**Kick-off: sliding rail for 1U servers**

Our server customers service machines in the rack, often one technician alone. They need a sliding rail that goes into a 19-inch four-post rack without tools, draws the server out and holds it there. The job is one rail; the other side is its mirror image. Plan for 200,000 rails a year at a factory cost of at most 9 euros each.

**Rack (EIA-310).** The opening is 450.85 mm, and 450 on poor racks. Hole columns are 465.1 mm apart, with holes 9.5 mm square or 7.1 mm round. Posts are 2 to 3 mm thick with a 15.88 mm face, and stand 620 to 780 mm apart. The fitted rail stays within one unit, 44.45 mm.

**Server.** It is 424 mm wide, up to 600 mm deep and up to 20 kg, with its centre of mass halfway back. Each side has three headed standoffs, 71, 251 and 471 mm behind the back of the front ears and 3.5 mm above the unit's middle. Necks are 4 mm in diameter and 2.1 long, heads 7 by 1. M4 thumbscrews pass through the ears, in line with the unit's outer holes.

**Use.**
- Travel of at least 540 mm; only the rear connectors may stay inside.
- The server drops in from above and can't come off by itself. Right out, it must not run back until someone frees it.
- No release needs more than 30 N.
- 500 full strokes in ten years, in dry rooms up to 45 °C.
- IEC 62368-1, right out: one and a half times the server's weight plus 330 N downward, 250 N sideways and 250 N against the end stops, all per pair.
- At most 3.5 kg a pair, for shipping.

**Maker.** Our drawer-slide factory. Its lines take strip up to 2 mm thick, and its furnace takes nothing longer than 200 mm.

**Design reasoning**

**What the server does to the rail**

I rate the pair at 25 kg, which leaves a quarter over the 20 kg server for cables and cards. That is 25 × 9.81 / 2 = 123 N a rail. With 600 mm of travel and the ears 13 mm before the post flange, the centre of mass hangs 313 mm in front of the rack. The standard's downward load becomes (1.5 × 245 + 330) / 2 = 349 N a rail, and this sizes the steel.

The other hard limit is width. Between a 424 mm chassis and the opening there are 13.4 mm a side.

**Three members, and the fixed one behind the post**

Two members would be cheapest. But a rail that fits between posts 620 mm apart is under 600 mm long, so 540 mm of travel leaves about 60 mm of overlap. With ball groups 30 mm apart in it, a 20 kg server would press the front group with 98 × (253 + 45) / 30 = 970 N. Three members, moving 275 and 325 mm, give 600 mm and keep overlaps of 249 and 199 mm.

Plain sliding sections would save the balls. At 20 kg the outer pair of members is pressed together with about 290 N in front and 192 N behind; at a friction of 0.15 that is 72 N a rail to move one stage. I take 3 mm balls.

The fixed member needn't share the opening, because behind the post's face there is free width. The back of its web stands 3.7 mm outside the opening's edge, and of the three members only the two moving ones pass through the opening. The intermediate member's web is 0.6 mm inside, so it also passes a 450 mm opening. Its side walls are waved: outer balls run in the outside hollow, inner balls in the inside one. Two separate raceway walls would need more width. The section is 10 mm deep.

At proof load the moment at the first outer balls is 349 × 0.325 = 113 N·m. With a section modulus of about 500 mm³ that is 226 MPa. DC01 can yield below that, so the members are S355. Strip of 2 mm instead of 1.5 in the four large sections would add about 0.35 kg a rail and bring the pair to 3.6 kg, over the limit. The inner member is 1.2 mm.

The balls stand in groups at both ends of each row, 12 to a group in the outer retainer and 8 in the inner, because the ends carry the moment. At the rated load the front outer group takes 123 × (313 + 219) / 180 = 363 N, on average 30 N a ball. The raceways stay as rolled: the furnace can't take the members, and 500 strokes are few. Tabs keep the retainers in step, with 1 mm of slack.

**Reaching any rack, and clicking in from the front**

Slotted brackets with clamp screws would cover the range of posts but need a tool. I rivet a support channel back to back with the outer member and run a pierced slider under its lips, with 340 mm of adjustment. Closed, the flanges are 530 mm apart; the latches need posts at least 556 mm apart, and the slider reaches 870.

A free slider would simply retreat when the rear latch meets its post. A TPU pad squeezed by 0.5 mm makes it drag with an estimated 40 N, against at most 31 N to click a latch. So the technician pushes the rail home from the front. Squeezed TPU relaxes, though, and a loss of 9 N ends this margin: the drag left after years at 45 °C has to be worked out, and the pad thickened if it falls short.

At each end two pegs carry the weight in the unit's outer holes and a sprung hook enters the middle one. The pegs have a 9.2 mm step for square holes and a 30° cone down to 6.8 mm for round ones. The hook's pivot stands above its ramp and barb, so a push turns it open and a pull draws it shut. The cost aim decides that both ends use the same hook, pivot, clip and spring, turned over at the rear; the brackets, pegs and acetal releases differ. The front pegs are 13 mm long, half a millimetre longer than the hook's nose, and are tapped M4 for the ear screws.

**Holding and letting go**

The standoffs drop into three J-slots and move back 8 mm. A small sprung lever snaps up before the front head, and a paddle in front of the members frees it.

Each stage locks when out. A catch on the intermediate member drops before a tab of the outer member. A stainless leaf on the inner member springs out before the intermediate member's front tab. Only the leaf has a button; the inner member, coming home, cams the catch aside, so one press closes both stages. At both ends of the inner member's travel the same TPU buffer meets a stop; right out, it gives 5 mm before steel meets steel. Closed, a fork in the inner member snaps round a TPU bulb.

**How the pieces are made**

At 200,000 a year the long sections are pierced in the coil, roll formed and cut off. That asks for one constant symmetric section, with stops as tabs cut from the web. Brackets, hooks, levers and retainers come from progressive dies, each in one sheet thickness. Hooks, catch and latch lever are C45 and short enough to harden. Pegs and pivots are cold headed with soft tails for staking. Soft pieces, releases and button are moulded in one pull. Zinc is enough for dry rooms. Balls, clips and rivets are bought.

**Order of assembly**

Pegs, pivot, hook, clip and spring go into each bracket. The channel is riveted to the outer member, the slider with its pad runs in, its tab is bent, and the front bracket is riveted on. Leaf, latch and buffer go on the inner member, and the catch on the intermediate. The inner member with its loaded retainer enters the intermediate member, whose front tab is then bent shut. Both enter the outer member with the other loaded retainer, and its end flange is bent. The detent, rear bracket and releases finish the rail.

**Check against the brief**

One change that this list asks for before production is not yet in the model: it still has the outer member in 1.5 mm strip. A reshaped leaf tip and tab are a second, unless the buyer agrees to the way of use described under the releases.

- One unit high: met, 43.6 mm at rest. A pressed release swings outward, the front one down and the rear one up, and the pegs sink 0.15 mm in square holes. With a finger that slopes from 4 mm behind the flange's face the swing would be 0.6 mm, and the rail would leave its unit by up to 0.33 mm. The slope therefore starts at 5.7 mm, which takes 0.4 mm off the finger's outer face: 0.6 + 0.15 − 0.4 = 0.35 mm fits the 0.42 mm free on each side.
- Posts 620 to 780 mm apart: met, 556 to 870. Their thickness and face are met by size: the hook leaves 3.2 mm for a post of up to 3, and the brackets reach 15.8 mm out of 15.88.
- Both hole types: met by size. In round holes the flange stands 3.6 mm off the post.
- Chassis and standoffs: met on nominal sizes only, to be tested in real racks. There is 0.5 mm beside the chassis, and a rivet tail takes 0.45 of that, so the chassis side must be flat there. The tolerances of chassis, rack and tail must be summed against the 0.05 mm left before release.
- Travel: met, 600 mm.
- 20 kg: to be tested. At 25 kg the intermediate member sees 80 MPa, and I estimate 135 MPa at the front bracket's step and 170 MPa in the outer member's wall.
- Downward proof load: missed. The intermediate member's 226 MPa stays below the 355 MPa of S355; the inner member's stress at its J-slots, which cut through its upper corner, is still to be calculated. The front bracket's step sees 135 × 349 / 123 = 383 MPa, too much for S355, so this bracket is S460MC, which yields at 460 MPa. The outer member's wall is the weak spot: its estimated 170 MPa scales to 170 × 349 / 123 = 482 MPa, above the 355 MPa of S355, so it may take a local set. Before production the outer member must go to 2 mm strip, which gives 482 × (1.5 / 2)² = 271 MPa in the wall. Room for the thicker wall has to be worked out between the balls and the rear bracket's top wall, only 0.3 mm away when the slider is closed, and room for the thicker web between the support channel and the intermediate member, where the retainer and the stop tabs share 2.8 mm. Then the load is to be tested.
- 250 N sideways: to be tested; estimated at up to 230 MPa with the chassis tying the rails. One empty rail starts to yield at about 40 N at its tip, because the gap is narrow. This is open: I have to ask the buyer what side load an empty rail must bear, and more than 40 N needs a stronger section.
- 250 N on the end stops: to be tested; about 85 MPa estimated at the outer tabs.
- Server held, rail locked when out: met by layout, to be cycled in a gauge rack. The lever stands 0.3 mm before the head, the catch overlaps its tab by 1.4 mm, and the leaf's 0.8 mm tip stands before a 2 mm tab.
- Releases up to 30 N: to be tested; estimates are 5 to 10 N at the posts, 2 to 4 N at the server latch and 16 N at the button. Missed if someone pushes the server against the lock first: then the button needs 40 N or more. An arrow moulded into the button's face points to the front and tells the technician to draw the server out first: the lock has 1 mm of play before the end stop, which takes the load off the leaf, and the estimated 16 N then frees it. That doesn't cure the miss: unless the buyer agrees to this way of use, the leaf's tip and its tab must be reshaped to let go under load below 30 N.
- No tools: met.
- 500 strokes at 45 °C: to be tested, on greased, unhardened and unsealed raceways.
- Mass: met, 2.92 kg a pair, or about 3.15 kg with the thicker outer member.
- Strip and furnace limits: met; the thickest strip is 1.8 mm, and will be 2 mm. The longest hardened piece, the latch lever, is 65 mm.
- 9 euros: not costed; pieces, tooling and assembly must be priced before release. The shared latch pieces and unhardened raceways serve it.

design.py (build123d, millimetres) builds the pieces and their assembly, and ends with product, the parts list, where each made piece names the folder of its shop programs. Its other words: bodies: what moves as one, the first standing still; joins: how the copies of a body hold; joints: a tree, each at 0 in the pose drawn; holds_by: the pair that keeps a setting, or hand, or load; stops: copies that meet at the end of a range; couples: gears, screws, belts and cables; followers: pushed along until they touch; springs: their two ends; order: each copy with the way it comes from, and how far; show: about six seconds of the product at work; stands: false if it is held, hung or bolted down; mounted: what a wall, door or bench holds; set: formed after fitting; part_of: the larger machine; limbs: a latch, tab or flap that bends as part of its piece; carries: the load of its use; yearly: how many are made in a year; spec: the ratings, loads, sizes and flows of such a product; turn: leaves its place by turning; aside: pushed off its place meanwhile; tools: tool points with their payload. Part 1 of 2:

FILE: design.py
"""1U sliding server rail: three members on balls, a depth slider and a tool-less latch at each end.

Sheet pieces are drawn in the rail's frame: x back from the front post, y up from the channel's middle,
z outward from the edge of the rack's opening.
"""

from math import atan, cos, degrees, pi, radians, sin, tan

from build123d import *


# Rack faces, EIA-310
OPENING, COLUMNS, ROUND_HOLE = 450.85, 465.1, 7.1
BRACKET_HEIGHT = 43.6  # nothing hangs below the unit
PEG_PITCH = 31.75  # the outer holes of one unit
PEG_OUT = (COLUMNS - OPENING) / 2
FACE_OUT = 15.8  # within the post's face of 15.88
POST = 3.2  # room for a post 2 to 3 thick
SPAN = 530  # between the flanges, closed; the posts must stand 556 apart for the hooks to go in
ADJUST = 340  # out to posts 870 apart
RATED_KG, END_STOP_PULL = 25, 250  # on a pair of rails; the pull in newtons, IEC 62368-1
HEIGHT, RAISE = 37, 1.2  # the channel, and its middle above the unit's

# Server face, for a chassis up to 600 deep and standoffs with a neck of 4 x 2.1 and a head of 7 x 1
CHASSIS, CHASSIS_GAP, STANDOFF_HEAD = 424, 0.5, 7
J_SLOTS = (50, 230, 450)
J_WIDTH, J_MOUTH, J_SEAT, J_LEG = 4.4, 8, 2.5, 8

# Telescoping members
T, R, INNER_T, INNER_R, CAGE_T = 1.5, 1.2, 1.2, 1, 0.5  # strips and their inside bend radii
BALL, BALL_PITCH, POCKET, STAKE_WIDTH, STAKE_DEPTH = 3, 5, 3.1, 1.1, 0.15
OUTER_GROUP, INNER_GROUP = 12, 8  # balls at each end of a row, where they carry the moment
CROWN, FLANK = 0.05, 30  # raceway: its radius over the ball's, and half its angle
LIP, INNER_LIP = T + 0.02, INNER_T + 0.02  # its free edge
BALL_PLAY = 0.01  # at each raceway; balls are graded to suit
GROOVE = BALL / 2 + BALL_PLAY + CROWN
FRONT, OUTER_END, SLIDE_END = 2, 510, 526
MIDDLE_TRAVEL, INNER_TRAVEL = 275, 325
OUTER_BACK, MIDDLE_BACK = 3.7, -0.6  # z of the webs' backs; what moves clears the narrowest opening, 450
INNER_BACK = (CHASSIS - OPENING) / 2 + CHASSIS_GAP
INNER_FACE = INNER_BACK + INNER_T
CAGE_GAP, CAGE_SLACK = 0.3, 1  # retainers from the intermediate web, and from the tabs that keep them in step
SIN, COS = sin(radians(FLANK)), cos(radians(FLANK))
OUTER_ROW = HEIGHT / 2 - T - BALL / 2 - BALL_PLAY  # y and z of the ball rows
OUTER_ROW_Z = MIDDLE_BACK - R - T - (GROOVE + R + T) * SIN
INNER_ROW = OUTER_ROW + 2 * CROWN - (2 * GROOVE + T) * COS
INNER_ROW_Z = OUTER_ROW_Z - (2 * GROOVE + T) * SIN
SHOULDER = (INNER_ROW_Z - INNER_FACE - INNER_R - (GROOVE + INNER_R + INNER_T) * SIN) / COS  # flat beside the inner raceway
INNER_WEB = INNER_ROW + CROWN - (GROOVE + INNER_R + INNER_T) * COS + SHOULDER * SIN

# Stops: x of their faces when closed
CAGE_STOP, FRONT_STOP, MIDDLE_STOP = 7, 12, 460
SILL, HORN, STOP_WIDTH = 2, 4.5, 17  # the intermediate member's front stop: low for the lock, high for the buffer
MIDDLE_STOP_Y, MIDDLE_STOP_WIDTH = -3.4, 10
END_WIDTH, END_TONGUE, END_TONGUE_RISE = 24, 7, 14.5  # the outer member's end flange
LOCK_PLAY = 1  # each lock drops in this far before its end stop
OUTER_CAGE = SLIDE_END - MIDDLE_TRAVEL - CAGE_STOP - 2 * CAGE_SLACK  # retainer lengths
INNER_CAGE = SLIDE_END - INNER_TRAVEL - FRONT_STOP - 2 * CAGE_SLACK
OUTER_CAGE_AT = (CAGE_STOP + CAGE_SLACK + MIDDLE_TRAVEL / 2, 0, MIDDLE_BACK + CAGE_GAP + CAGE_T)
INNER_CAGE_AT = (FRONT_STOP + CAGE_SLACK + INNER_TRAVEL / 2, 0, MIDDLE_BACK - T - CAGE_GAP)
HOME_STOP = INNER_CAGE_AT[0] + INNER_CAGE + CAGE_SLACK

# Soft pieces
BUFFER_LENGTH = HOME_STOP - FRONT_STOP - INNER_TRAVEL  # it meets the front stop right out, and the home stop closed
BUFFER_AT = (HOME_STOP - BUFFER_LENGTH / 2, 0, INNER_FACE)
BUFFER_HEIGHT = INNER_CAGE_AT[2] - CAGE_T - CAGE_GAP - INNER_FACE
BUFFER_GIVE = 5
BUFFER_TAB_Y, BUFFER_TAB = -5.3, BUFFER_LENGTH - 2 * BUFFER_GIVE  # the steel inside it would meet the front stop by itself
DETENT_AT = (SLIDE_END + T / 2, 0, INNER_BACK)
BULB_X, BULB, BULB_BORE, THROAT = -7.5, 9, 3.5, 7.6  # the detent's bulb, and the throat of the fork that holds it
GRIP, DETENT_GRIP = 0.05, 0.3  # their seats are this much too small; only the detent is not shut in
DRAG_HOLE, DRAG_SQUEEZE = (109, 0, 2.5), 0.5  # the slider drags harder than a hook is to click

# Extension lock, a leaf on the inner member
LEAF_T, LEAF_R, LEAF_WIDTH, LEAF_RIVET = 0.8, 3.2, 9, 2
LEAF_RIVETS, LEAF_ROOT = (-14, -6), -18  # from where the leaf begins to flex
LEAF_PRELOAD = 2  # degrees that it is bent further than it sits
LOCK_ARM, LOCK_LIFT = 50, 3.1
LOCK_AT = (FRONT_STOP - T + INNER_TRAVEL - LOCK_PLAY - LOCK_ARM, 0, INNER_FACE)
LOCK_SLANT = degrees(atan((MIDDLE_BACK - T - INNER_FACE - LEAF_T) / (LOCK_ARM - 0.3)))  # its tip rubs on the intermediate web
BUTTON_X, BUTTON_LENGTH, BUTTON_T, STUD, STUD_PITCH = 26, 10, 1, 1.8, 5

# Support channel and depth slider
SUPPORT_START, SUPPORT_END, LIP_EDGE = 18, 497, 14.3
SLIDER_FACE, SLIDER_PLAY = 9.7, 0.2
SLIDER_TAB, SLIDER_TAB_LENGTH = (101, -4.5), 9
TAB_WINDOW, TAB_WINDOW_SIZE = (SLIDER_TAB[0], SLIDER_TAB[1] - 1.5), (12, 7.6, 1)  # room for the tab's swing and its anvil
KEYHOLES = [(x, y) for x in (76, 340, 448) for y in (8.7, -8.7)] + [(195, 8.7)]
SMALL_KEYHOLE, UPRIGHT_SLOT, SLIDER_WINDOW = (57.5, 0), (22.5, 0), (458, -6.5)
SLIDER_HOLES = [(33.5, 0, 2.5), (46, 0, 4.5), DRAG_HOLE, (156, -9, 1.5), (171, -3.5, 1.5), (185, -9, 1.5),
                (233, -7.5, 2), (241, -8, 2.5), (295, -10.5, 1.5), (311, -7.5, 1.5), (326, -3, 1.5), (381, 0, 2.2),
                (419, 9, 2), (427, 9, 1.5), (424, 4, 2.5), (438, 6.5, 2.5)]  # x, y, diameter
SLIDER_SLOTS = [(24, -11.5, 4, 1.5), (89, -2.5, 4, 1.5), (89, -6, 8, 1.5), (89, -11, 4, 1.5), (170, -9, 14, 2.5),
                (223, -10, 4, 1.5), (241, -2.5, 8, 2), (252, -5, 10, 1.5), (265, -2.5, 8, 2), (293, -6.5, 11, 2),
                (300, 10.5, 17, 2), (319, -3, 8, 2), (381, 10.7, 9, 2), (381, -10.7, 9, 2), (423, -8.5, 8, 2),
                (432, 4.5, 5, 1.5)]  # x, y, length, width

# Brackets
BRACKET_T, BRACKET_R = 1.8, 1.5
BRACKET_BEND = BRACKET_T + BRACKET_R
RIVET, RIVET_HEAD = 3, 5.5
FRONT_TONGUE, FRONT_TONGUE_END = 30, 61
REAR_START, REAR_TONGUE, REAR_TONGUE_START, JOGGLE = 478, 20, 472, 50
WALL_REACH = -3  # z of the free edges of the rear bracket's walls
FRONT_RIVETS = [(x, y) for x in (26, 55) for y in (9, -9)]
SUPPORT_RIVETS = [(x, y) for x in (80, 220, 350, 480) for y in (11.5, -11.5)]
REAR_RIVETS = [(x, y) for x in (477, 491) for y in (4.5, -4.5)]
REAR_HOLES = [(507, 7.5, 2.5), (517.5, 7.5, 2.5), (511.5, 12, 2), (511.5, 3, 2), (485, 0, 2)]  # x, y, diameter
REAR_SEAM, SEAM_WIDTH, SEAM_DEPTH = [(514.4, 5.5, 13, 90), (509, 15, 6, 0)], 0.6, 0.2  # x, y, length, angle
REAR_WINDOW, TOP_NOTCH, RELIEF = (484, 5.5), 500, 3.6
TOP_WALL_END, BOTTOM_WALL_END = 509, 523
FRONT_HOLE, FRONT_WINDOW = (7.5, -19), (10, -4)
CORNER_WINDOW = 7  # above and below the unit's middle

# Post latch: x from the flange's face, y from the unit's middle
PLATE_T, PLATE_R = 1.5, 2.25  # hooks, catch and server latch
PEG_STEP, PEG_STEP_LENGTH, PEG_CONE, PEG_TIP = 9.2, 1.8, 30, 6.8  # for 9.5 square and 7.1 round holes, EIA-310
STAND_OFF = PEG_STEP_LENGTH + (PEG_STEP - ROUND_HOLE) / 2 / tan(radians(PEG_CONE))  # of the flange from a post with round holes
PEG_LENGTH, NOSE = 8.5, 12.5
FRONT_PEG_LENGTH = NOSE + 0.5  # the server's ear seats on the front pegs, clear of hook and releases
EAR_SCREW, EAR_THREAD, EAR_DRILL, EAR_HOLE = 4, 8, 3.3, 9.5  # M4 in each front peg
PEG_TAIL, PEG_HEAD = 3.5, 5
HOOK_PIVOT, HOOK_SWING = (10, 8), 14  # the pivot stands above the ramp, so a push turns the hook whatever the friction
PIVOT_SINK = 4.6  # the pivot is staked flush
NECK_TOP, NECK_BOTTOM = 4.5, 0.5
TANG_X, TANG_WIDTH, SOCKET, BARB_HEIGHT, BARB_WIDTH = 6.8, 5.2, 6, 9, 3
BARB_SIDE = [y - PLATE_T / 2 for y in (-0.13, -0.03, 0.7)]  # the snap arm's foot, neck and barb
RELEASE_T, RELEASE_FOOT, PAD = 3, (2.2, 11.6), 6.5
FRONT_PAD, REAR_PAD = (11, 7), (11, 12)  # reach past the flange, height
FINGER_ROOT = 5.7  # from here a release slopes up, to swing clear of the next unit
SPRING_OUTER, SPRING_WIRE, SPRING_FITTED, SPRING_FREE, SPRING_COILS = 6.6, 0.8, 9.5, 12.5, 4
PRONG, PRONG_LENGTH = 4.4, 2.5  # in a spring's bore
JOURNAL, COLLAR, CLIP_GROOVE, CLIP_T, END_PLAY = 4, 7, 3.2, 0.6, 0.1  # pivots
HOOK_COLLAR = FACE_OUT - BRACKET_T - PLATE_T / 2 - PEG_OUT - END_PLAY

# Intermediate catch, drawn as the inner member holds it open
CATCH_PIVOT, CATCH_COLLAR, CATCH_SWING = (495, 4.1), 3, 12
CATCH_Z = MIDDLE_BACK - T - CATCH_COLLAR - END_PLAY - PLATE_T / 2
CATCH_PEAK, RAMP, RAMP_ANGLE = (-16.5, -1.9), 8.5, 43  # the lug, from the pivot
GUIDE, CATCH_BAYONET = 2.6, 6  # the lug's toe runs behind the web; it goes in with the catch turned this far past open
CATCH_SPRING = (1, -8.8)
CATCH_SEAT = (CATCH_PIVOT[0] + CATCH_SPRING[0] + SPRING_FITTED, CATCH_PIVOT[1] + CATCH_SPRING[1])
LOCK_LUG = CATCH_PIVOT[0] - 15.8 + LOCK_PLAY - MIDDLE_TRAVEL  # x of the outer member's tab that it drops before
CAM, CAM_LENGTH = CATCH_PIVOT[0] + CATCH_PEAK[0] + 0.5, 6  # the inner member's tab that works it

# Server latch, a lever before the first standoff
LATCH_PIVOT, LATCH_SWING, LATCH_JOURNAL = (28, 2), 13, 4.5
LATCH_Z = INNER_FACE + END_PLAY + PLATE_T / 2
LATCH_NOSE = J_SLOTS[0] + J_LEG - STANDOFF_HEAD / 2 - 0.3 - LATCH_PIVOT[0]
PADDLE, PADDLE_WIDTH = 12, 10  # it stands out before the members, where a finger lifts it
LATCH_OUTER, LATCH_WIRE, LATCH_FITTED, LATCH_FREE, LATCH_COILS = 4, 0.5, 8, 11, 5  # its spring
LATCH_SPRING, LATCH_PRONG, SEAT_LENGTH = (-2, -7.5), 2.3, 5
LATCH_SEAT = (LATCH_PIVOT[0] + LATCH_SPRING[0] - LATCH_FITTED, LATCH_PIVOT[1] + LATCH_SPRING[1])

LOW, HIGH = (Align.CENTER, Align.CENTER, Align.MIN), (Align.CENTER, Align.CENTER, Align.MAX)


def outline(corners, radius):
    """A polygon with round corners; a corner's third number is its own radius."""
    with BuildSketch() as sketch:
        with BuildLine():
            FilletPolyline([c[:2] for c in corners], radius=[(*c, radius)[2] for c in corners], close=True)
        make_face()
    return sketch.sketch


def strip(bends, leg, t):
    """Section of a strip that starts along x: (flat, angle, inside radius) for each bend, then a leg."""
    with BuildSketch() as sketch:
        with BuildLine():
            ends = []
            for side in (0, t):
                at, way = Vector(0, side), Vector(1, 0)
                for flat, angle, radius in bends:
                    if flat:
                        at = Line(at, at + way * flat) @ 1
                    arc = JernArc(at, way, radius + (t - side if angle > 0 else side), angle)
                    at, way = arc @ 1, arc % 1
                ends.append(Line(at, at + way * leg) @ 1)
            Line(*ends)
            Line((0, 0), (0, t))
        make_face()
    return sketch.sketch


def flange(origin, heading, way, bends, leg, t, width):
    """A bent strip that starts at origin along heading (degrees from x), and bends up (way 1) or down (-1)."""
    along = Vector(1, 0).rotate(Axis.Z, heading)
    with BuildPart() as part:
        with BuildSketch(Plane(origin, along, along.cross(Vector(0, 0, way)))):
            add(strip(bends, leg, t))
        extrude(amount=width / 2, both=True)
    return part.part


def channel(start, end, way, bends, leg, t):
    """A symmetric section along x with its web's back on z = 0."""
    with BuildPart() as part:
        for heading in (90, -90):
            add(flange(((start + end) / 2, 0, 0), heading, way, bends, leg, t, end - start))
    return part.part


def drill(holes, d):
    """Through holes along z."""
    with Locations(*holes):
        Cylinder(d / 2, 2 * FACE_OUT, mode=Mode.SUBTRACT)


def window(at, size, depth, z=0):
    """A rounded rectangle (length, width, radius), cut from z."""
    with BuildPart() as part:
        with BuildSketch(Plane.XY.offset(z)):
            with Locations(at):
                RectangleRounded(*size)
        extrude(amount=depth)
    add(part.part, mode=Mode.SUBTRACT)


def tab(face, heading, way, width, rise, t, bent, *ears):
    """Cuts a tab free in a web and bends it up. face: the foot of its outer face, on the sheet's far side.

    An ear adds to its outline: (from height, to height, middle across, width)."""
    along, radius, allowance = Vector(1, 0).rotate(Axis.Z, heading), t / 2, pi / 2 * t
    root = Plane(Vector(face) - along * (radius + t), along, (0, 0, way)).location
    corner = (Align.MIN, Align.CENTER, Align.MIN)
    with BuildPart() as blade:
        for low, high, across, wide in ((radius, rise, 0, width), *ears):
            with Locations((low - radius, across)):
                Box(high - low, wide, t, align=corner)
    room = blade.part.bounding_box()
    with Locations(root * Pos(0, room.center().Y)):
        Box(allowance + room.max.X + t, room.size.Y + 2 * t, t, align=corner, mode=Mode.SUBTRACT)
    if bent:
        add(flange(root.position, heading, way, [(0, 90, radius)], rise - radius, t, width))
        add(root * Pos(radius + t, 0, radius + t) * Rot(Y=-90) * blade.part)
    else:
        with Locations(root):
            Box(allowance, width, t, align=corner)
        add(root * Pos(allowance) * blade.part)


def turned(profile):
    """A round piece about z from its (radius, z) corners."""
    with BuildPart() as part:
        with BuildSketch(Plane.XZ):
            add(outline(profile, 0))
        revolve(axis=Axis.Z)
    return part.part


def tail(d, head, high, grip, is_set):
    """Corners of a rivet tail below z = 0, upset or as headed."""
    if is_set:
        return [(0, -grip - high), (head / 2, -grip - high, 0.3), (head / 2, -grip), (d / 2, -grip), (d / 2, 0)]
    end = -grip - high * (head / d) ** 2
    return [(0, end), (d / 2, end, 0.3), (d / 2, 0)]


def make_outer_member(bent=True):
    wall = OUTER_ROW - CROWN + GROOVE * COS - (R + T) * (1 - COS)
    deep = OUTER_BACK - OUTER_ROW_Z - R - T - (GROOVE + R + T) * SIN
    gap = OUTER_BACK - T - MIDDLE_BACK
    low = gap - 2 * CAGE_GAP - CAGE_T  # the retainer passes over these tabs
    with BuildPart() as part:
        add(channel(FRONT, OUTER_END, -1, [(wall - R, 90, R), (deep, -FLANK, R), (0, 2 * FLANK, GROOVE)], LIP, T))
        with Locations((OUTER_END, 0)):
            Box(SLIDE_END - OUTER_END, END_WIDTH, T, align=(Align.MIN, Align.CENTER, Align.MAX))
        drill(FRONT_RIVETS + SUPPORT_RIVETS, RIVET + 0.1)
        window(TAB_WINDOW, TAB_WINDOW_SIZE, -T)
        tab((CAGE_STOP, 0, 0), 0, -1, 10, gap - CAGE_GAP, T, bent)  # keeps the retainer in step
        tab((MIDDLE_STOP - MIDDLE_TRAVEL, MIDDLE_STOP_Y, 0), 0, -1, MIDDLE_STOP_WIDTH, low, T, bent)  # out stop
        tab((LOCK_LUG, CATCH_PIVOT[1] + 3, 0), 180, -1, 8, low, T, bent)  # holds the catch
        tab((SLIDE_END + T, 0, 0), 0, -1, END_WIDTH, gap + T + CAGE_GAP, T, bent, (gap, END_TONGUE_RISE, 0, END_TONGUE))  # closed stop
    return part.part


def make_intermediate_member(bent=True):
    web = OUTER_ROW + CROWN - (GROOVE + R + T) * COS
    peak = (Vector(CATCH_PEAK).rotate(Axis.Z, -CATCH_SWING)).Y
    gate = [(-22.7, -9.2), (-25.1, -11.9), (-22.2, -14.4)]  # lets the catch's toe in
    lug_room = [(-14.3, peak), (-24.6, peak), (-24.2, -4.5), *gate, (-14.3, -5.7)]  # its top edge stops the catch, its front edge guides it
    horn, spring = (STOP_WIDTH - LEAF_WIDTH) / 2 - 0.4, MIDDLE_BACK - T - CATCH_Z
    bends, notch = [(web, 90 + FLANK, R), (0, -2 * FLANK, GROOVE), (0, 2 * FLANK, GROOVE)], (J_SLOTS[-1] - INNER_TRAVEL, 0, 0)
    with BuildPart() as part:
        add(channel(FRONT, SLIDE_END, -1, bends, LIP, T))
        for lip, mode in ((LIP, Mode.SUBTRACT), (LIP - 1, Mode.ADD)):  # the upper lip is notched where the last standoff drops in
            add(flange(notch, 90, -1, bends, lip, T, J_MOUTH + 4), mode=mode)
        drill([CATCH_PIVOT], RIVET + 0.1)
        with BuildSketch():
            with Locations(CATCH_PIVOT):
                add(outline(lug_room, 0.8))
        extrude(amount=-T, mode=Mode.SUBTRACT)
        tab((FRONT_STOP, 0, 0), 0, -1, STOP_WIDTH, SILL, T, bent,  # stops the buffer behind, the lock leaf before
            *[(SILL, HORN, side * (STOP_WIDTH - horn) / 2, horn) for side in (1, -1)])
        tab((HOME_STOP, -3.8, 0), 180, -1, 9, HORN, T, bent)  # stops the buffer closed
        tab((MIDDLE_STOP, MIDDLE_STOP_Y, -T), 180, 1, MIDDLE_STOP_WIDTH, OUTER_BACK - T - MIDDLE_BACK - CAGE_GAP, T, bent)  # out stop
        tab((CATCH_SEAT[0] + SEAT_LENGTH / 2, CATCH_SEAT[1] + T / 2, 0), 90, -1, SEAT_LENGTH, spring + SPRING_OUTER / 2, T, bent,  # spring seat and prong
            (spring - PRONG / 2, spring + PRONG / 2, -(SEAT_LENGTH + PRONG_LENGTH) / 2, PRONG_LENGTH))
    return part.part

def make_inner_member(bent=True):
    corner = (INNER_WEB, 90 + FLANK, INNER_R)
    mouth, half, funnel = J_MOUTH / 2, J_WIDTH / 2, INNER_WEB - 1.2
    j_slot = [(-mouth, INNER_WEB, 0), (-mouth, funnel), (-half, funnel - 1.8), (-half, J_SEAT - half, 2),
              (J_LEG + half, J_SEAT - half, 2), (J_LEG + half, J_SEAT + half, 2), (half, J_SEAT + half),
              (half, funnel - 1.8), (mouth, funnel), (mouth, INNER_WEB, 0)]
    fork = [(0, THROAT / 2), (3.2, THROAT / 2), (4.7, END_TONGUE / 2 + 2.1), (-BULB_X + 1, END_TONGUE / 2 + 2.1)]
    x, y = LATCH_SEAT
    with BuildPart() as part:
        add(channel(FRONT, SLIDE_END, 1, [corner, (SHOULDER, -2 * FLANK, GROOVE)], INNER_LIP, INNER_T))
        with BuildSketch():
            with Locations(*[(at, 0) for at in J_SLOTS]):
                add(outline(j_slot, 0.8))
            with Locations((DETENT_AT[0] + BULB_X, 0)):
                Circle(BULB / 2 + 0.05)
                add(outline(fork + [(a, -b) for a, b in reversed(fork)], 0.8))
        extrude(amount=INNER_T, mode=Mode.SUBTRACT)
        for at in J_SLOTS:  # the mouths open upward through the corner
            add(flange((at, INNER_WEB, 0), 90, 1, [(0, *corner[1:])], 0.05, INNER_T, J_MOUTH), mode=Mode.SUBTRACT)
        drill([(LOCK_AT[0] + at, 0) for at in LEAF_RIVETS], LEAF_RIVET + 0.1)
        drill([LATCH_PIVOT], RIVET + 0.1)
        window((x + LATCH_FITTED / 2 + 0.25, y), (LATCH_FITTED + 0.5, LATCH_OUTER + 0.2, 0.6), INNER_T)  # the latch's spring lies in it
        tab((x - SEAT_LENGTH / 2, y + INNER_T / 2, 0), 90, 1, SEAT_LENGTH, 3.2, INNER_T, bent,  # its seat and prong, and the latch's rest
            (INNER_T / 2, 2.1, -(SEAT_LENGTH + PRONG_LENGTH) / 2, PRONG_LENGTH))
        tab((BUFFER_AT[0], BUFFER_TAB_Y, 0), 90, 1, BUFFER_TAB, BUFFER_HEIGHT, INNER_T, bent)  # carries the buffer
        tab((CAM, CATCH_PIVOT[1] + CATCH_PEAK[1] + 0.02, 0), -90, 1, CAM_LENGTH, INNER_CAGE_AT[2] - INNER_FACE, INNER_T, bent)  # works the catch
    return part.part


def pockets(length, group):
    front = [BALL + 0.5 + i * BALL_PITCH for i in range(group)]
    return front + [length - x for x in reversed(front)]

def retainer(length, row, deep, group, fork, staked):
    """fork: depth and width of the notch in its rear end. Lips are staked up beside each ball, and hold it."""
    r, wall, high = POCKET / 2, CAGE_T / 2, CAGE_T / 2 + 0.4
    lip = [(r + 0.2, -high), (r + 0.2, high), (r - 0.15, high), (r, wall), (r, -wall), (r - 0.15, -high)]
    with BuildPart() as lips:
        with BuildSketch(Plane.XZ):
            add(outline(lip, 0))
            mirror(about=Plane.YZ)
        extrude(amount=STAKE_WIDTH / 2, both=True)
    with BuildPart() as part:
        add(channel(0, length, -1, [(row - 1.5 * CAGE_T, 90, CAGE_T)], deep + r - CAGE_T + 0.05, CAGE_T))
        window((length, 0), (2 * fork[0], fork[1], 1), -CAGE_T)
        with Locations(*[Pos(x, y, -deep) * Rot(X=90) for x in pockets(length, group) for y in (row, -row)]):
            Cylinder(r, 2 * CAGE_T, mode=Mode.SUBTRACT)
            if staked:
                with Locations((0, 0, wall), (0, 0, -wall)):
                    Box(BALL_PITCH, STAKE_WIDTH, 2 * STAKE_DEPTH, mode=Mode.SUBTRACT)
                add(lips.part)
    return part.part


def make_outer_retainer(staked=True):
    fork = (SLIDE_END - MIDDLE_STOP, MIDDLE_STOP_WIDTH - 2 * MIDDLE_STOP_Y + 1)
    return retainer(OUTER_CAGE, OUTER_ROW, OUTER_CAGE_AT[2] - OUTER_ROW_Z, OUTER_GROUP, fork, staked)


def make_inner_retainer(staked=True):
    fork = (SLIDE_END - CAM + CAM_LENGTH / 2 + BUFFER_GIVE - CAGE_SLACK, LEAF_WIDTH + 1)  # clear of the cam while the buffer gives
    return retainer(INNER_CAGE, INNER_ROW, INNER_CAGE_AT[2] - INNER_ROW_Z, INNER_GROUP, fork, staked)


def make_stop_buffer():
    with BuildPart() as part:
        with BuildSketch():
            RectangleRounded(BUFFER_LENGTH, STOP_WIDTH - 0.2, 1)
        extrude(amount=BUFFER_HEIGHT)
        with BuildSketch():  # its foot bears on the ends of the tab's window
            with Locations((0, BUFFER_TAB_Y + 4.5)):
                RectangleRounded(BUFFER_TAB + 2 * INNER_T - 0.1, 8, 0.4)
        extrude(amount=-1)
        with BuildSketch(Plane((0, 1.3, BUFFER_HEIGHT))):
            RectangleRounded(BUFFER_TAB - 1, 7.6, 1.5)
        extrude(amount=2 - BUFFER_HEIGHT, taper=1, mode=Mode.SUBTRACT)
        with Locations((0, BUFFER_TAB_Y - INNER_T / 2)):
            Box(BUFFER_TAB - GRIP, INNER_T - GRIP, BUFFER_HEIGHT, align=LOW, mode=Mode.SUBTRACT)
    return part.part


def make_detent():
    """It stands on the outer member's end flange; the fork in the inner member's web snaps round its hollow bulb."""
    height = MIDDLE_BACK - T - CAGE_GAP - DETENT_AT[2]
    with BuildPart() as part:
        with BuildSketch():
            RectangleRounded(T + 3.6, END_TONGUE + 3.6, 1.5)
            Rectangle(-BULB_X, THROAT - 2, align=(Align.MAX, Align.CENTER))
            with Locations((BULB_X, 0)):
                Circle(BULB / 2)
                Circle(BULB_BORE / 2, mode=Mode.SUBTRACT)
            Rectangle(T - DETENT_GRIP, END_TONGUE - DETENT_GRIP, mode=Mode.SUBTRACT)
        extrude(amount=height)
        chamfer(part.faces().sort_by(Axis.Z)[-1].inner_wires().sort_by(Axis.X)[-1].edges(), 0.5)  # lead-in for the tongue
    return part.part


def make_drag_pad():
    with BuildPart() as part:
        with BuildSketch():
            RectangleRounded(6, 4.5, 1.5)
        extrude(amount=SLIDER_FACE - 2 * T - OUTER_BACK + DRAG_SQUEEZE, taper=3)
        fillet(part.edges().group_by(Axis.Z)[-1], 0.8)
        Cylinder((DRAG_HOLE[2] + GRIP) / 2, T - 0.2, align=HIGH)
    return part.part


def make_support_channel():
    radius = T / 2
    web, room = HEIGHT / 2 - T - radius, SLIDER_FACE + SLIDER_PLAY - OUTER_BACK - T
    with BuildPart() as part:
        add(channel(SUPPORT_START, SUPPORT_END, 1, [(web, 90, radius), (room - 2 * radius, 90, radius)], web - LIP_EDGE, T))
        with BuildSketch():
            RectangleRounded(2 * FRONT_TONGUE_END + 2, FRONT_TONGUE + 1, 2)  # room for the front bracket's tongue
            with Locations((SLIDER_TAB[0] + ADJUST / 2, SLIDER_TAB[1] + T / 2)):  # the slider's tab runs here and stops at the end
                Rectangle(ADJUST + SLIDER_TAB_LENGTH, T + 1.6)
        extrude(amount=T, mode=Mode.SUBTRACT)
        window(TAB_WINDOW, TAB_WINDOW_SIZE, T)
        drill(SUPPORT_RIVETS, RIVET + 0.1)
    return part.part


def keyhole(d):
    with BuildSketch() as sketch:
        Circle(d / 2)
        SlotOverall(6, 2, align=(Align.MAX, Align.CENTER))
    return sketch.sketch


def make_depth_slider(bent=True):
    web, leg = HEIGHT / 2 - 2 * T - R - SLIDER_PLAY, SLIDER_FACE - OUTER_BACK - 2 * T - R - 0.25
    with BuildPart() as part:
        add(channel(SUPPORT_START, SUPPORT_END, -1, [(web, 90, R)], leg, T))
        with BuildSketch():
            with Locations(*KEYHOLES):
                add(keyhole(5))
            with Locations(SMALL_KEYHOLE):
                add(keyhole(4), rotation=180)
            for x, y, length, width in SLIDER_SLOTS:
                with Locations((x, y)):
                    SlotOverall(length, width)
            with Locations(UPRIGHT_SLOT):
                SlotOverall(7, 1.5, rotation=90)
            with Locations(SLIDER_WINDOW):
                RectangleRounded(6.5, 7, 1)
        extrude(amount=-T, mode=Mode.SUBTRACT)
        for x, y, d in SLIDER_HOLES:
            drill([(x, y)], d)
        drill(REAR_RIVETS, RIVET + 0.1)
        tab((*SLIDER_TAB, 0), -90, -1, SLIDER_TAB_LENGTH, SLIDER_FACE - T - OUTER_BACK - SLIDER_PLAY, T, bent)
    return part.part


def post_flange(length, coined):
    """The end of a bracket: its face from x = length, and the flange that bears on the post."""
    bend, swing = BRACKET_BEND, radians(HOOK_SWING)
    low = HOOK_PIVOT[1] - (HOOK_PIVOT[1] - NECK_BOTTOM) / cos(swing) - HOOK_PIVOT[0] * tan(swing)
    with BuildPart() as part:
        add(flange((length, 0, FACE_OUT), 180, -1, [(length - bend, 90, BRACKET_R)], FACE_OUT - bend - 0.5, BRACKET_T, BRACKET_HEIGHT))
        fillet(part.edges().filter_by(Axis.X).group_by(Axis.Z)[0], 2)
        with BuildSketch(Plane.YZ):
            with Locations((PEG_PITCH / 2, PEG_OUT), (-PEG_PITCH / 2, PEG_OUT)):
                Circle(PEG_TAIL / 2 + 0.05)
            with Locations(((NECK_TOP + low) / 2, 0)):  # the notch's sides stop the hook both ways
                RectangleRounded(NECK_TOP - low, 2 * (PEG_OUT + PLATE_T + 0.25), 0.9)
        extrude(amount=BRACKET_T, mode=Mode.SUBTRACT)
        with BuildSketch(Plane.XY.offset(FACE_OUT)):  # windows through the corner
            with Locations((0, CORNER_WINDOW), (0, -CORNER_WINDOW)):
                RectangleRounded(12, 4, 0.9)
        extrude(amount=-bend - 0.5, mode=Mode.SUBTRACT)
        if coined:
            with Locations((*HOOK_PIVOT, FACE_OUT)):
                CounterSinkHole(RIVET / 2 + 0.05, PIVOT_SINK / 2, BRACKET_T + 1, 90)
    return part.part


def make_front_bracket(coined=True):
    face = SUPPORT_START - BRACKET_BEND
    step = [(0, 90, BRACKET_R), (FACE_OUT - OUTER_BACK - 2 * BRACKET_BEND, -90, BRACKET_R)]
    with BuildPart() as part:
        add(flange((face, 0, FACE_OUT), 0, -1, step, FRONT_TONGUE_END - SUPPORT_START - BRACKET_R, BRACKET_T, FRONT_TONGUE))
        with Locations(FRONT_END):
            add(post_flange(face, coined))
        upright = part.edges().filter_by(Axis.Z)
        fillet(upright.group_by(Axis.X)[-1] + [e for e in upright if abs(e.center().X - face) < 0.01 and abs(e.center().Y) > FRONT_TONGUE / 2 + 1], 2)
        drill(FRONT_RIVETS, RIVET + 0.1)
        drill([FRONT_HOLE], 2.5)
        window(FRONT_WINDOW, (3.5, 3.5, 0.9), -BRACKET_T, FACE_OUT)
    return part.part


def make_rear_bracket(coined=True):
    bend, angle, curve = BRACKET_BEND, radians(JOGGLE), BRACKET_BEND + BRACKET_R
    slope = (FACE_OUT - SLIDER_FACE - BRACKET_T - curve * (1 - cos(angle))) / sin(angle)
    start = SUPPORT_END - 1
    root = start + curve * sin(angle) + slope * cos(angle)
    with BuildPart() as part:
        with Locations(REAR_END):
            add(post_flange(SPAN - REAR_START, coined))
        for side, end in ((1, TOP_WALL_END), (-1, BOTTOM_WALL_END)):  # top and bottom wall, each with a relief at its end
            edge = side * (BRACKET_HEIGHT / 2 - bend) - RAISE
            with Locations((REAR_START, edge, FACE_OUT)):
                Box(end + BRACKET_T - REAR_START, bend, BRACKET_T, align=(Align.MIN, Align.MIN if side > 0 else Align.MAX, Align.MAX), mode=Mode.SUBTRACT)
            add(flange(((REAR_START + end) / 2, edge, FACE_OUT), 90 * side, -1, [(0, 90, BRACKET_R)], FACE_OUT - bend - WALL_REACH, BRACKET_T, end - REAR_START))
        fillet(part.edges().filter_by(Axis.Y).group_by(Axis.Z)[0], 1.5)
        with BuildSketch(Plane.XZ):  # notch in the top wall
            with Locations((TOP_NOTCH, WALL_REACH)):
                RectangleRounded(9, 20, 1)
        extrude(amount=-BRACKET_HEIGHT, mode=Mode.SUBTRACT)
        with Locations((root, 0, FACE_OUT)):  # the tongue is cut from the face and stepped down to the slider
            Box(root - REAR_START, REAR_TONGUE + 2 * BRACKET_T, BRACKET_T, align=(Align.MAX, Align.CENTER, Align.MAX), mode=Mode.SUBTRACT)
        relief = (REAR_TONGUE + RELIEF) / 2
        drill([(root - 1, relief), (root - 1, -relief), (REAR_WINDOW[0] + 2, -relief)], RELIEF)
        add(flange((root, 0, FACE_OUT), 180, -1, [(0, JOGGLE, BRACKET_R), (slope, -JOGGLE, BRACKET_R)], start - REAR_TONGUE_START, BRACKET_T, REAR_TONGUE))
        fillet(part.edges().filter_by(Axis.Z).group_by(Axis.X)[0], 2)
        drill(REAR_RIVETS, RIVET + 0.1)
        for x, y, d in REAR_HOLES:
            drill([(x, y)], d)
        window(REAR_WINDOW, (5, 3.5, 0.9), BRACKET_T, SLIDER_FACE)
        add(flange((root + 0.5, 0, FACE_OUT), 180, -1, [(0.5, JOGGLE, BRACKET_R)], slope / 3, BRACKET_T, 2.5), mode=Mode.SUBTRACT)  # window in the step
        if coined:
            for x, y, length, turn in REAR_SEAM:
                with Locations(Pos(x, y, FACE_OUT) * Rot(Z=turn)):
                    Box(length, SEAM_WIDTH, SEAM_DEPTH, align=HIGH, mode=Mode.SUBTRACT)
    return part.part


def make_peg(is_set=True, length=PEG_LENGTH):
    step, tip = PEG_STEP / 2, PEG_TIP / 2
    cone = PEG_STEP_LENGTH + (step - tip) / tan(radians(PEG_CONE))  # it lifts the peg into the middle of a square hole
    return turned(tail(PEG_TAIL, PEG_HEAD, 0.7, BRACKET_T, is_set) + [
        (step, 0, 0.2), (step, PEG_STEP_LENGTH, 0.4), (tip, cone, 0.4), (tip, length - 1.5, 0.5), (tip - 0.9, length, 0.3), (0, length)])


def make_front_peg(is_set=True):
    hole, floor = EAR_DRILL / 2, FRONT_PEG_LENGTH - EAR_HOLE
    with BuildPart() as part:
        add(make_peg(is_set, FRONT_PEG_LENGTH))
        add(turned([(0, floor - 0.6 * hole), (hole, floor), (hole, FRONT_PEG_LENGTH), (0, FRONT_PEG_LENGTH)]), mode=Mode.SUBTRACT)
        with Locations((0, 0, FRONT_PEG_LENGTH)):
            Hole(EAR_SCREW / 2, EAR_THREAD)
    return part.part


def pivot(collar, end, grooved):
    r, groove = JOURNAL / 2, collar + PLATE_T + 2 * END_PLAY
    seat = [(r, groove), (CLIP_GROOVE / 2, groove), (CLIP_GROOVE / 2, groove + CLIP_T + 0.05), (r, groove + CLIP_T + 0.05)]
    return turned(end + [(COLLAR / 2, 0, 0.2), (COLLAR / 2, collar, 0.2), (r, collar)]
                  + seat * grooved + [(r, groove + 1.9, 0.4), (0, groove + 1.9)])


def make_hook_pivot(is_set=True, grooved=True):
    r, sink = RIVET / 2, PIVOT_SINK / 2
    flush = [(0, -BRACKET_T), (sink, -BRACKET_T), (r, sink - r - BRACKET_T), (r, 0)]
    return pivot(HOOK_COLLAR, flush if is_set else tail(RIVET, RIVET, 0.5, BRACKET_T, False), grooved)


def make_catch_pivot(is_set=True, grooved=True):
    return pivot(CATCH_COLLAR, tail(RIVET, 4.8, 0.75, T, is_set), grooved)


def make_latch_pivot(is_set=True):
    r, neck = LATCH_JOURNAL / 2, PLATE_T + 2 * END_PLAY
    return turned(tail(RIVET, 4.4, 0.45, INNER_T, is_set) + [
        (r, 0), (r, neck), (COLLAR / 2, neck, 0.2), (COLLAR / 2, neck + 1.4, 0.4), (0, neck + 1.4)])


def prong(x, y, way, width=PRONG):
    """Corners of a finger that stands in a spring's bore."""
    half, tip = way * width / 2, x + way * PRONG_LENGTH
    return [(x, y - half, 0.2), (tip, y - half), (tip, y + half), (x, y + half, 0.2)]

def make_post_hook():
    seat, foot, top, back = BRACKET_T + SPRING_FITTED, SOCKET - BRACKET_HEIGHT / 2, PEG_PITCH / 2 + 3.6, HOOK_PIVOT[0] + 4.7
    left, right = TANG_X - TANG_WIDTH / 2, TANG_X + TANG_WIDTH / 2
    second = -POST - STAND_OFF - 0.4  # the barb's second step holds in round holes
    nose = [(-POST, NECK_TOP, 0.2), (-POST - 0.3, 5.8, 0.3), (second, 5.7, 0.2), (second - 0.1, 7.2, 0.3), (second - 0.8, 7.2),
            (2.2 - NOSE, 5.7, 5), (-NOSE, 3.3), (-NOSE, 2.3, 0.5), (-4, NECK_BOTTOM)]
    leg = [(left - 1.1, NECK_BOTTOM, 1.5), (left - 1.1, foot, 0.3), (left, foot, 0), (left, foot - SOCKET + 0.3),
           (right, foot - SOCKET + 0.3), (right, foot, 0), (right + 1.1, foot, 0.3), (right + 1.1, -1, 3)]
    arm = [(back, 5, 3), (back, top, 2.5), (seat, top, 0.5), *prong(seat, PEG_PITCH / 2, -1), (seat, 12.3, 0.3), (6.3, 12.1, 3), (4, NECK_TOP, 1.5)]
    with BuildPart() as part:
        with BuildSketch():
            add(outline(nose + leg + arm, 0.75))
            with Locations(HOOK_PIVOT):
                Circle(JOURNAL / 2 + 0.075, mode=Mode.SUBTRACT)
            with Locations((TANG_X, BARB_HEIGHT + 1.1 - BRACKET_HEIGHT / 2)):  # window for the release's barb
                RectangleRounded(BARB_WIDTH + 0.8, 2.6, 0.3, mode=Mode.SUBTRACT)
        extrude(amount=PLATE_T / 2, both=True)
    return part.part


def under_finger():
    """The wedge that is left free under a release's finger."""
    with BuildPart() as part:
        with Locations(Pos(FINGER_ROOT) * Rot(Y=HOOK_SWING)):
            Box(40, 70, 15, align=(Align.MAX, Align.CENTER, Align.MAX))
    return part.part


def release(reach, pad, outer_edge):
    """Its finger passes the post's edge. x as for the hook, y toward the server, z from its outer face."""
    edge, (root, back) = PEG_OUT + 0.8, RELEASE_FOOT
    foot, neck, tip = BARB_SIDE
    plan = [(root, edge), (-reach, edge), (-reach, edge + PAD), (back - 4, edge + PAD, 4), (back, edge, 4), *outer_edge]
    arm = [(foot, RELEASE_T), (neck, BARB_HEIGHT), (tip, BARB_HEIGHT), (tip - 0.02, BARB_HEIGHT + 0.5),
           (neck - 0.2, BARB_HEIGHT + 2), (foot - 0.8, BARB_HEIGHT + 2), (foot - 1.2, RELEASE_T + 0.3, 0.6), (foot - 1.9, RELEASE_T)]
    ramp = [(TANG_X, RELEASE_T), (PAD - reach - 1, RELEASE_T), (PAD - reach - 1, RELEASE_T + 2.3)]
    with BuildPart() as part:
        with BuildSketch():
            add(outline(plan, 1))
        extrude(amount=RELEASE_T)
        with BuildSketch(Plane((TANG_X, 0.8, RELEASE_T))):  # socket for the hook's tang
            RectangleRounded(TANG_WIDTH + 3.1, 3.2, 0.5)
        extrude(amount=SOCKET - RELEASE_T, taper=1)
        with Locations((TANG_X, -0.04)):
            Box(TANG_WIDTH + 0.1, -2 * foot - 0.08, SOCKET, align=LOW, mode=Mode.SUBTRACT)
        with BuildSketch(Plane.XZ.offset(-edge - PAD / 2)):  # the finger keeps its thickness as it rises
            add(outline(ramp, 0))
        extrude(amount=PAD / 2 - 0.5, both=True)
        with BuildSketch(Plane((PAD / 2 - reach, edge + PAD / 2, RELEASE_T))):  # the pad, hollow
            RectangleRounded(PAD, PAD, 1)
        extrude(amount=pad - RELEASE_T, taper=1)
        with BuildSketch(Plane((PAD / 2 - reach, edge + PAD / 2, pad))):
            RectangleRounded(PAD / 2, PAD / 2, 0.8)
        extrude(amount=2 * RELEASE_T - pad, taper=1, mode=Mode.SUBTRACT)
        add(under_finger(), mode=Mode.SUBTRACT)
        with BuildPart():  # snap arm
            with BuildSketch(Plane.YZ.offset(TANG_X)):
                add(outline(arm, 0))
            extrude(amount=BARB_WIDTH, both=True)
            with BuildSketch(Plane((TANG_X, 0, RELEASE_T))):
                Rectangle(BARB_WIDTH + 0.2, 6)
            extrude(amount=BARB_HEIGHT, taper=1, mode=Mode.INTERSECT)
    return part.part


def make_front_release():
    """With a ribbed tail under the channel."""
    (root, back), end, inside, outside = RELEASE_FOOT, 33, -4.6, -6.6
    with BuildPart() as part:
        add(release(*FRONT_PAD, [(back, inside), (end, inside, 0.5), (end, outside, 0.5), (root, outside)]))
        with BuildSketch(Plane(((TANG_X + end) / 2, inside - 1, RELEASE_T))):
            RectangleRounded(end - TANG_X - 1, 1.6, 0.6)
        extrude(amount=2.5, taper=2)
    return part.part


def make_rear_release():
    root, back = RELEASE_FOOT
    return release(*REAR_PAD, [(back, -4), (root, -4)])

def make_catch():
    along, bend = Vector(1, 0).rotate(Axis.Z, RAMP_ANGLE), PLATE_T + PLATE_R
    under = along.rotate(Axis.Z, -90)
    heel = Vector(CATCH_PEAK) + under * bend
    toe, (x, y) = heel - along * RAMP, CATCH_SPRING
    chin = toe + under * 2
    plate = [(heel.X, heel.Y, 0), (toe.X, toe.Y, 0), (chin.X, chin.Y), (x, y - 3.4, 0.5), *prong(x, y, 1),
             (x, -4.6, 0.5), (4.4, -3.5, 2.5), (4.4, 4.3, 4), (-3.5, 4.3, 4), (-10, -3.2, 3)]
    with BuildPart() as part:
        with BuildSketch():
            add(outline(plate, 0.75))
            Circle(JOURNAL / 2 + 0.075, mode=Mode.SUBTRACT)
        extrude(amount=PLATE_T / 2, both=True)
        reach = OUTER_BACK - T - 0.3 - CATCH_Z + PLATE_T / 2  # the lug passes the web, nearly to the outer member
        add(flange((heel + toe) / 2 - Vector(0, 0, PLATE_T / 2), RAMP_ANGLE + 90, 1, [(0, 90, PLATE_R)], reach - bend, PLATE_T, RAMP))
        tip = reach - PLATE_T / 2
        with Locations(Pos(Vector(CATCH_PEAK) - along * RAMP) * Pos(Z=tip) * Rot(Z=RAMP_ANGLE)):  # the toe keeps a loaded lug from tipping out of its lock
            Box(GUIDE, PLATE_T, CATCH_Z + tip - MIDDLE_BACK - END_PLAY, align=Align.MAX)
    return part.part


def make_lock_leaf():
    with BuildPart() as part:
        add(flange((LEAF_ROOT, 0, 0), 0, 1, [(-LEAF_ROOT, LOCK_SLANT, LEAF_R)], LOCK_ARM, LEAF_T, LEAF_WIDTH))
        fillet(part.edges().filter_by(Axis.Z).group_by(Axis.X)[0], 1.5)
        drill([(x, 0) for x in LEAF_RIVETS], LEAF_RIVET + 0.1)
        with Locations(BUTTON_SEAT):
            with GridLocations(STUD_PITCH, 0, 2, 1):
                Cylinder(STUD / 2 + 0.05, 4 * LEAF_T, mode=Mode.SUBTRACT)
    return part.part


def make_lock_button(is_set=True):
    with BuildPart() as part:
        with BuildSketch():
            RectangleRounded(BUTTON_LENGTH, LEAF_WIDTH, 1.5)
        extrude(amount=BUTTON_T, taper=5)
        fillet(part.edges().group_by(Axis.Z)[-1], 0.4)
        with BuildSketch(Plane.XY.offset(BUTTON_T)):  # a sunk arrow to the front: draw the server out, then press
            add(outline([(-3.2, 0), (0, -2.8), (0, -1), (3, -1), (3, 1), (0, 1), (0, 2.8)], 0))
        extrude(amount=-0.3, mode=Mode.SUBTRACT)
        with GridLocations(STUD_PITCH, 0, 2, 1):  # heat-staked behind the leaf
            add(turned(tail(STUD, 2.8, 1.2, LEAF_T, is_set) + [(0, 0)]))
    return part.part


def make_server_latch():
    """A descending standoff presses the nose down, and it springs up before the head; lifting the paddle frees it."""
    (x, y), swing, bend = LATCH_SPRING, radians(LATCH_SWING), PLATE_T + PLATE_R
    chin = (LATCH_NOSE * sin(swing) - LATCH_PIVOT[1] - INNER_WEB - 0.6) / cos(swing)  # it meets the channel's lower corner
    heel, rest, root = x - LATCH_FITTED - 1, y + INNER_T / 2, FRONT - 0.5 - LATCH_PIVOT[0]
    nose = [(x + 5, y - 2.3), (9, -4.5, 3), (LATCH_NOSE, chin), (LATCH_NOSE, 1.5), (9, 1.5, 3), (3, 4.8, 4), (-3, 4.8, 4)]
    lever = [(-12, 0.5, 3), (root - PADDLE, 0.5, 2), (root - PADDLE, -4, 0), (heel - 4, -4),
             (heel - 4, rest), (heel, rest), (heel, -4.8), (x, -4.8, 0.5), *prong(x, y, -1, LATCH_PRONG), (x, y - 2.3, 0.5)]
    with BuildPart() as part:
        with BuildSketch():
            add(outline(nose + lever, 0.75))
            Circle(LATCH_JOURNAL / 2 + 0.075, mode=Mode.SUBTRACT)
        extrude(amount=PLATE_T / 2, both=True)
        add(flange((root - PADDLE / 2, -4, -PLATE_T / 2), -90, 1, [(0, 90, PLATE_R)], PADDLE_WIDTH - bend, PLATE_T, PADDLE))
        fillet(part.edges().filter_by(Axis.Y).group_by(Axis.Z)[-1], 2)
    return part.part


def make_spring(outer=SPRING_OUTER, wire=SPRING_WIRE, fitted=SPRING_FITTED):
    with BuildPart() as part:
        Cylinder(outer / 2, fitted, align=LOW)
        Cylinder(outer / 2 - wire, fitted, align=LOW, mode=Mode.SUBTRACT)
    return part.part


def make_latch_spring():
    return make_spring(LATCH_OUTER, LATCH_WIRE, LATCH_FITTED)


def make_ball():
    with BuildPart() as part:
        Sphere(BALL / 2)
    return part.part


def make_clip():
    with BuildPart() as part:
        with BuildSketch():
            Circle(3.5)
            Circle(CLIP_GROOVE / 2, mode=Mode.SUBTRACT)
            Rectangle(4, 2.7, align=(Align.MIN, Align.CENTER), mode=Mode.SUBTRACT)
        extrude(amount=CLIP_T)
    return part.part


def make_rivet(grip=2 * T):
    """DIN 7338 B, as set."""
    r = RIVET / 2
    return turned([(0, 0.8), (RIVET_HEAD / 2, 0.8, 0.3), (RIVET_HEAD / 2, 0), (r, 0), (r, -grip), (2.25, -grip),
                   (2.25, -grip - 0.7, 0.3), (0.85, -grip - 0.7, 0.3), (0.85, 0.8 - grip), (0, 1.2 - grip)])


def make_bracket_rivet():
    return make_rivet(T + BRACKET_T)


def make_leaf_rivet():
    """DIN 7340, as set."""
    r, grip, wall = LEAF_RIVET / 2, INNER_T + LEAF_T, 0.3
    return turned([(r - wall, wall, 0.2), (1.6, wall), (1.6, 0), (r, 0), (r, -grip), (1.6, -grip),
                   (1.6, -grip - wall), (r - wall, -grip - wall, 0.2)])


AXIS_Z = BRACKET_HEIGHT / 2 + RAISE
RAIL = Location((0, 0, AXIS_Z), (90, 0, 0))
FRONT_END, REAR_END = Pos(0, -RAISE), Pos(SPAN, -RAISE) * Rot(Z=180)
BUTTON_SEAT = Pos(Z=LEAF_R + LEAF_T) * Rot(Y=-LOCK_SLANT) * Pos(BUTTON_X, 0, -LEAF_R)
OUTER_BALLS = [(OUTER_CAGE_AT[0] + x, y, OUTER_ROW_Z) for x in pockets(OUTER_CAGE, OUTER_GROUP) for y in (OUTER_ROW, -OUTER_ROW)]
INNER_BALLS = [(INNER_CAGE_AT[0] + x, y, INNER_ROW_Z) for x in pockets(INNER_CAGE, INNER_GROUP) for y in (INNER_ROW, -INNER_ROW)]

if __name__ == "__main__":
    ends = [RAIL * FRONT_END, RAIL * REAR_END]
    hook_pin = Pos(*HOOK_PIVOT, FACE_OUT - BRACKET_T) * Rot(X=180)
    catch_pin = RAIL * Pos(*CATCH_PIVOT, MIDDLE_BACK - T) * Rot(X=180)
    on_tang = Location((0, -BRACKET_HEIGHT / 2, PEG_OUT), (-90, 0, 0))
    clip_seat = Pos(Z=PLATE_T + 2 * END_PLAY)
    peg_seats = [Pos(0, side * PEG_PITCH / 2, PEG_OUT) * Rot(Y=-90) for side in (1, -1)]
    peg, front_peg, hook, hook_pivot, spring = make_peg(), make_front_peg(), make_post_hook(), make_hook_pivot(), make_spring()
    ball, clip, rivet, bracket_rivet, leaf_rivet = make_ball(), make_clip(), make_rivet(), make_bracket_rivet(), make_leaf_rivet()
    assembly = Compound(children=[
        RAIL * Pos(Z=OUTER_BACK) * make_outer_member(),  # Outer member-1
        RAIL * Pos(Z=MIDDLE_BACK) * make_intermediate_member(),  # Intermediate member-1
        RAIL * Pos(Z=INNER_BACK) * make_inner_member(),  # Inner member-1
        RAIL * Pos(OUTER_CAGE_AT) * make_outer_retainer(),  # Outer retainer-1
        RAIL * Pos(INNER_CAGE_AT) * make_inner_retainer(),  # Inner retainer-1
        *[RAIL * Pos(at) * ball for at in OUTER_BALLS + INNER_BALLS],  # Ball
        RAIL * Pos(Z=OUTER_BACK) * make_support_channel(),  # Support channel-1
        RAIL * Pos(Z=SLIDER_FACE) * make_depth_slider(),  # Depth slider-1
        RAIL * make_front_bracket(),  # Front bracket-1
        RAIL * make_rear_bracket(),  # Rear bracket-1
        *[RAIL * Pos(*at, OUTER_BACK - T) * Rot(X=180) * rivet for at in SUPPORT_RIVETS],  # Rivet
        *[RAIL * Pos(*at, OUTER_BACK - T) * Rot(X=180) * bracket_rivet for at in FRONT_RIVETS],  # Bracket rivet
        *[RAIL * Pos(*at, SLIDER_FACE + BRACKET_T) * bracket_rivet for at in REAR_RIVETS],  # Bracket rivet
        *[ends[0] * seat * front_peg for seat in peg_seats],  # Front peg
        *[ends[1] * seat * peg for seat in peg_seats],  # Peg
        *[end * Pos(Z=PEG_OUT) * hook for end in ends],  # Post hook
        *[end * hook_pin * hook_pivot for end in ends],  # Hook pivot
        *[end * Pos(BRACKET_T, PEG_PITCH / 2, PEG_OUT) * Rot(Y=90) * spring for end in ends],  # Spring
        *[end * hook_pin * Pos(Z=HOOK_COLLAR) * clip_seat * clip for end in ends],  # Clip
        ends[0] * on_tang * make_front_release(),  # Front release-1
        ends[1] * on_tang * make_rear_release(),  # Rear release-1
        RAIL * Pos(*CATCH_PIVOT, CATCH_Z) * make_catch(),  # Catch-1
        catch_pin * make_catch_pivot(),  # Catch pivot-1
        catch_pin * Pos(Z=CATCH_COLLAR) * clip_seat * clip,  # Clip-3
        RAIL * Pos(*CATCH_SEAT, CATCH_Z) * Rot(Y=-90) * spring,  # Spring-3
        RAIL * Pos(LOCK_AT) * make_lock_leaf(),  # Lock leaf-1
        RAIL * Pos(LOCK_AT) * BUTTON_SEAT * make_lock_button(),  # Lock button-1
        *[RAIL * Pos(LOCK_AT[0] + x, 0, INNER_BACK) * Rot(X=180) * leaf_rivet for x in LEAF_RIVETS],  # Leaf rivet
        RAIL * Pos(*LATCH_PIVOT, LATCH_Z) * make_server_latch(),  # Server latch-1
        RAIL * Pos(*LATCH_PIVOT, INNER_FACE) * make_latch_pivot(),  # Latch pivot-1
        RAIL * Pos(*LATCH_SEAT, LATCH_Z) * Rot(Y=90) * make_latch_spring(),  # Latch spring-1
        RAIL * Pos(BUFFER_AT) * make_stop_buffer(),  # Stop buffer-1
        RAIL * Pos(DETENT_AT) * make_detent(),  # Detent-1
        RAIL * Pos(*DRAG_HOLE[:2], SLIDER_FACE - T) * Rot(X=180) * make_drag_pad(),  # Drag pad-1
    ])


def spot(x, y, z, frame=Pos()):
    """A point of the rail's frame, or of a frame within it, in the product's."""
    return list((RAIL * frame * Pos(x, y, z)).position)


def copies(name, first, last):
    return [f"{name}-{i}" for i in range(first, last + 1)]


def made(name, material, finish="zinc steel", **more):
    return {name: {"folder": name.lower().replace(" ", "_"), "material": material, "finish": finish, **more}}


STEEL, WIRE, LEAF, ACETAL = "steel DC01", "cold-heading steel C10C", "stainless spring steel 301", "acetal (POM)"
PAWL, SOFT, STRONG, STRONGER = "steel C45", "TPU", "structural steel S355", "structural steel S460MC"
BLUE, ROLLS = "#4a72bd plastic", {"friction": True, "planet": True}
FORE, AFT, POST_SIDE, SERVER_SIDE, DOWN, UP = [-1, 0, 0], [1, 0, 0], [0, -1, 0], [0, 1, 0], [0, 0, -1], [0, 0, 1]
outer_balls = copies("Ball", 1, len(OUTER_BALLS))
inner_balls = copies("Ball", len(OUTER_BALLS) + 1, len(OUTER_BALLS + INNER_BALLS))
support_rivets = copies("Rivet", 1, len(SUPPORT_RIVETS))
front_rivets, rear_rivets = copies("Bracket rivet", 1, 4), copies("Bracket rivet", 5, 8)
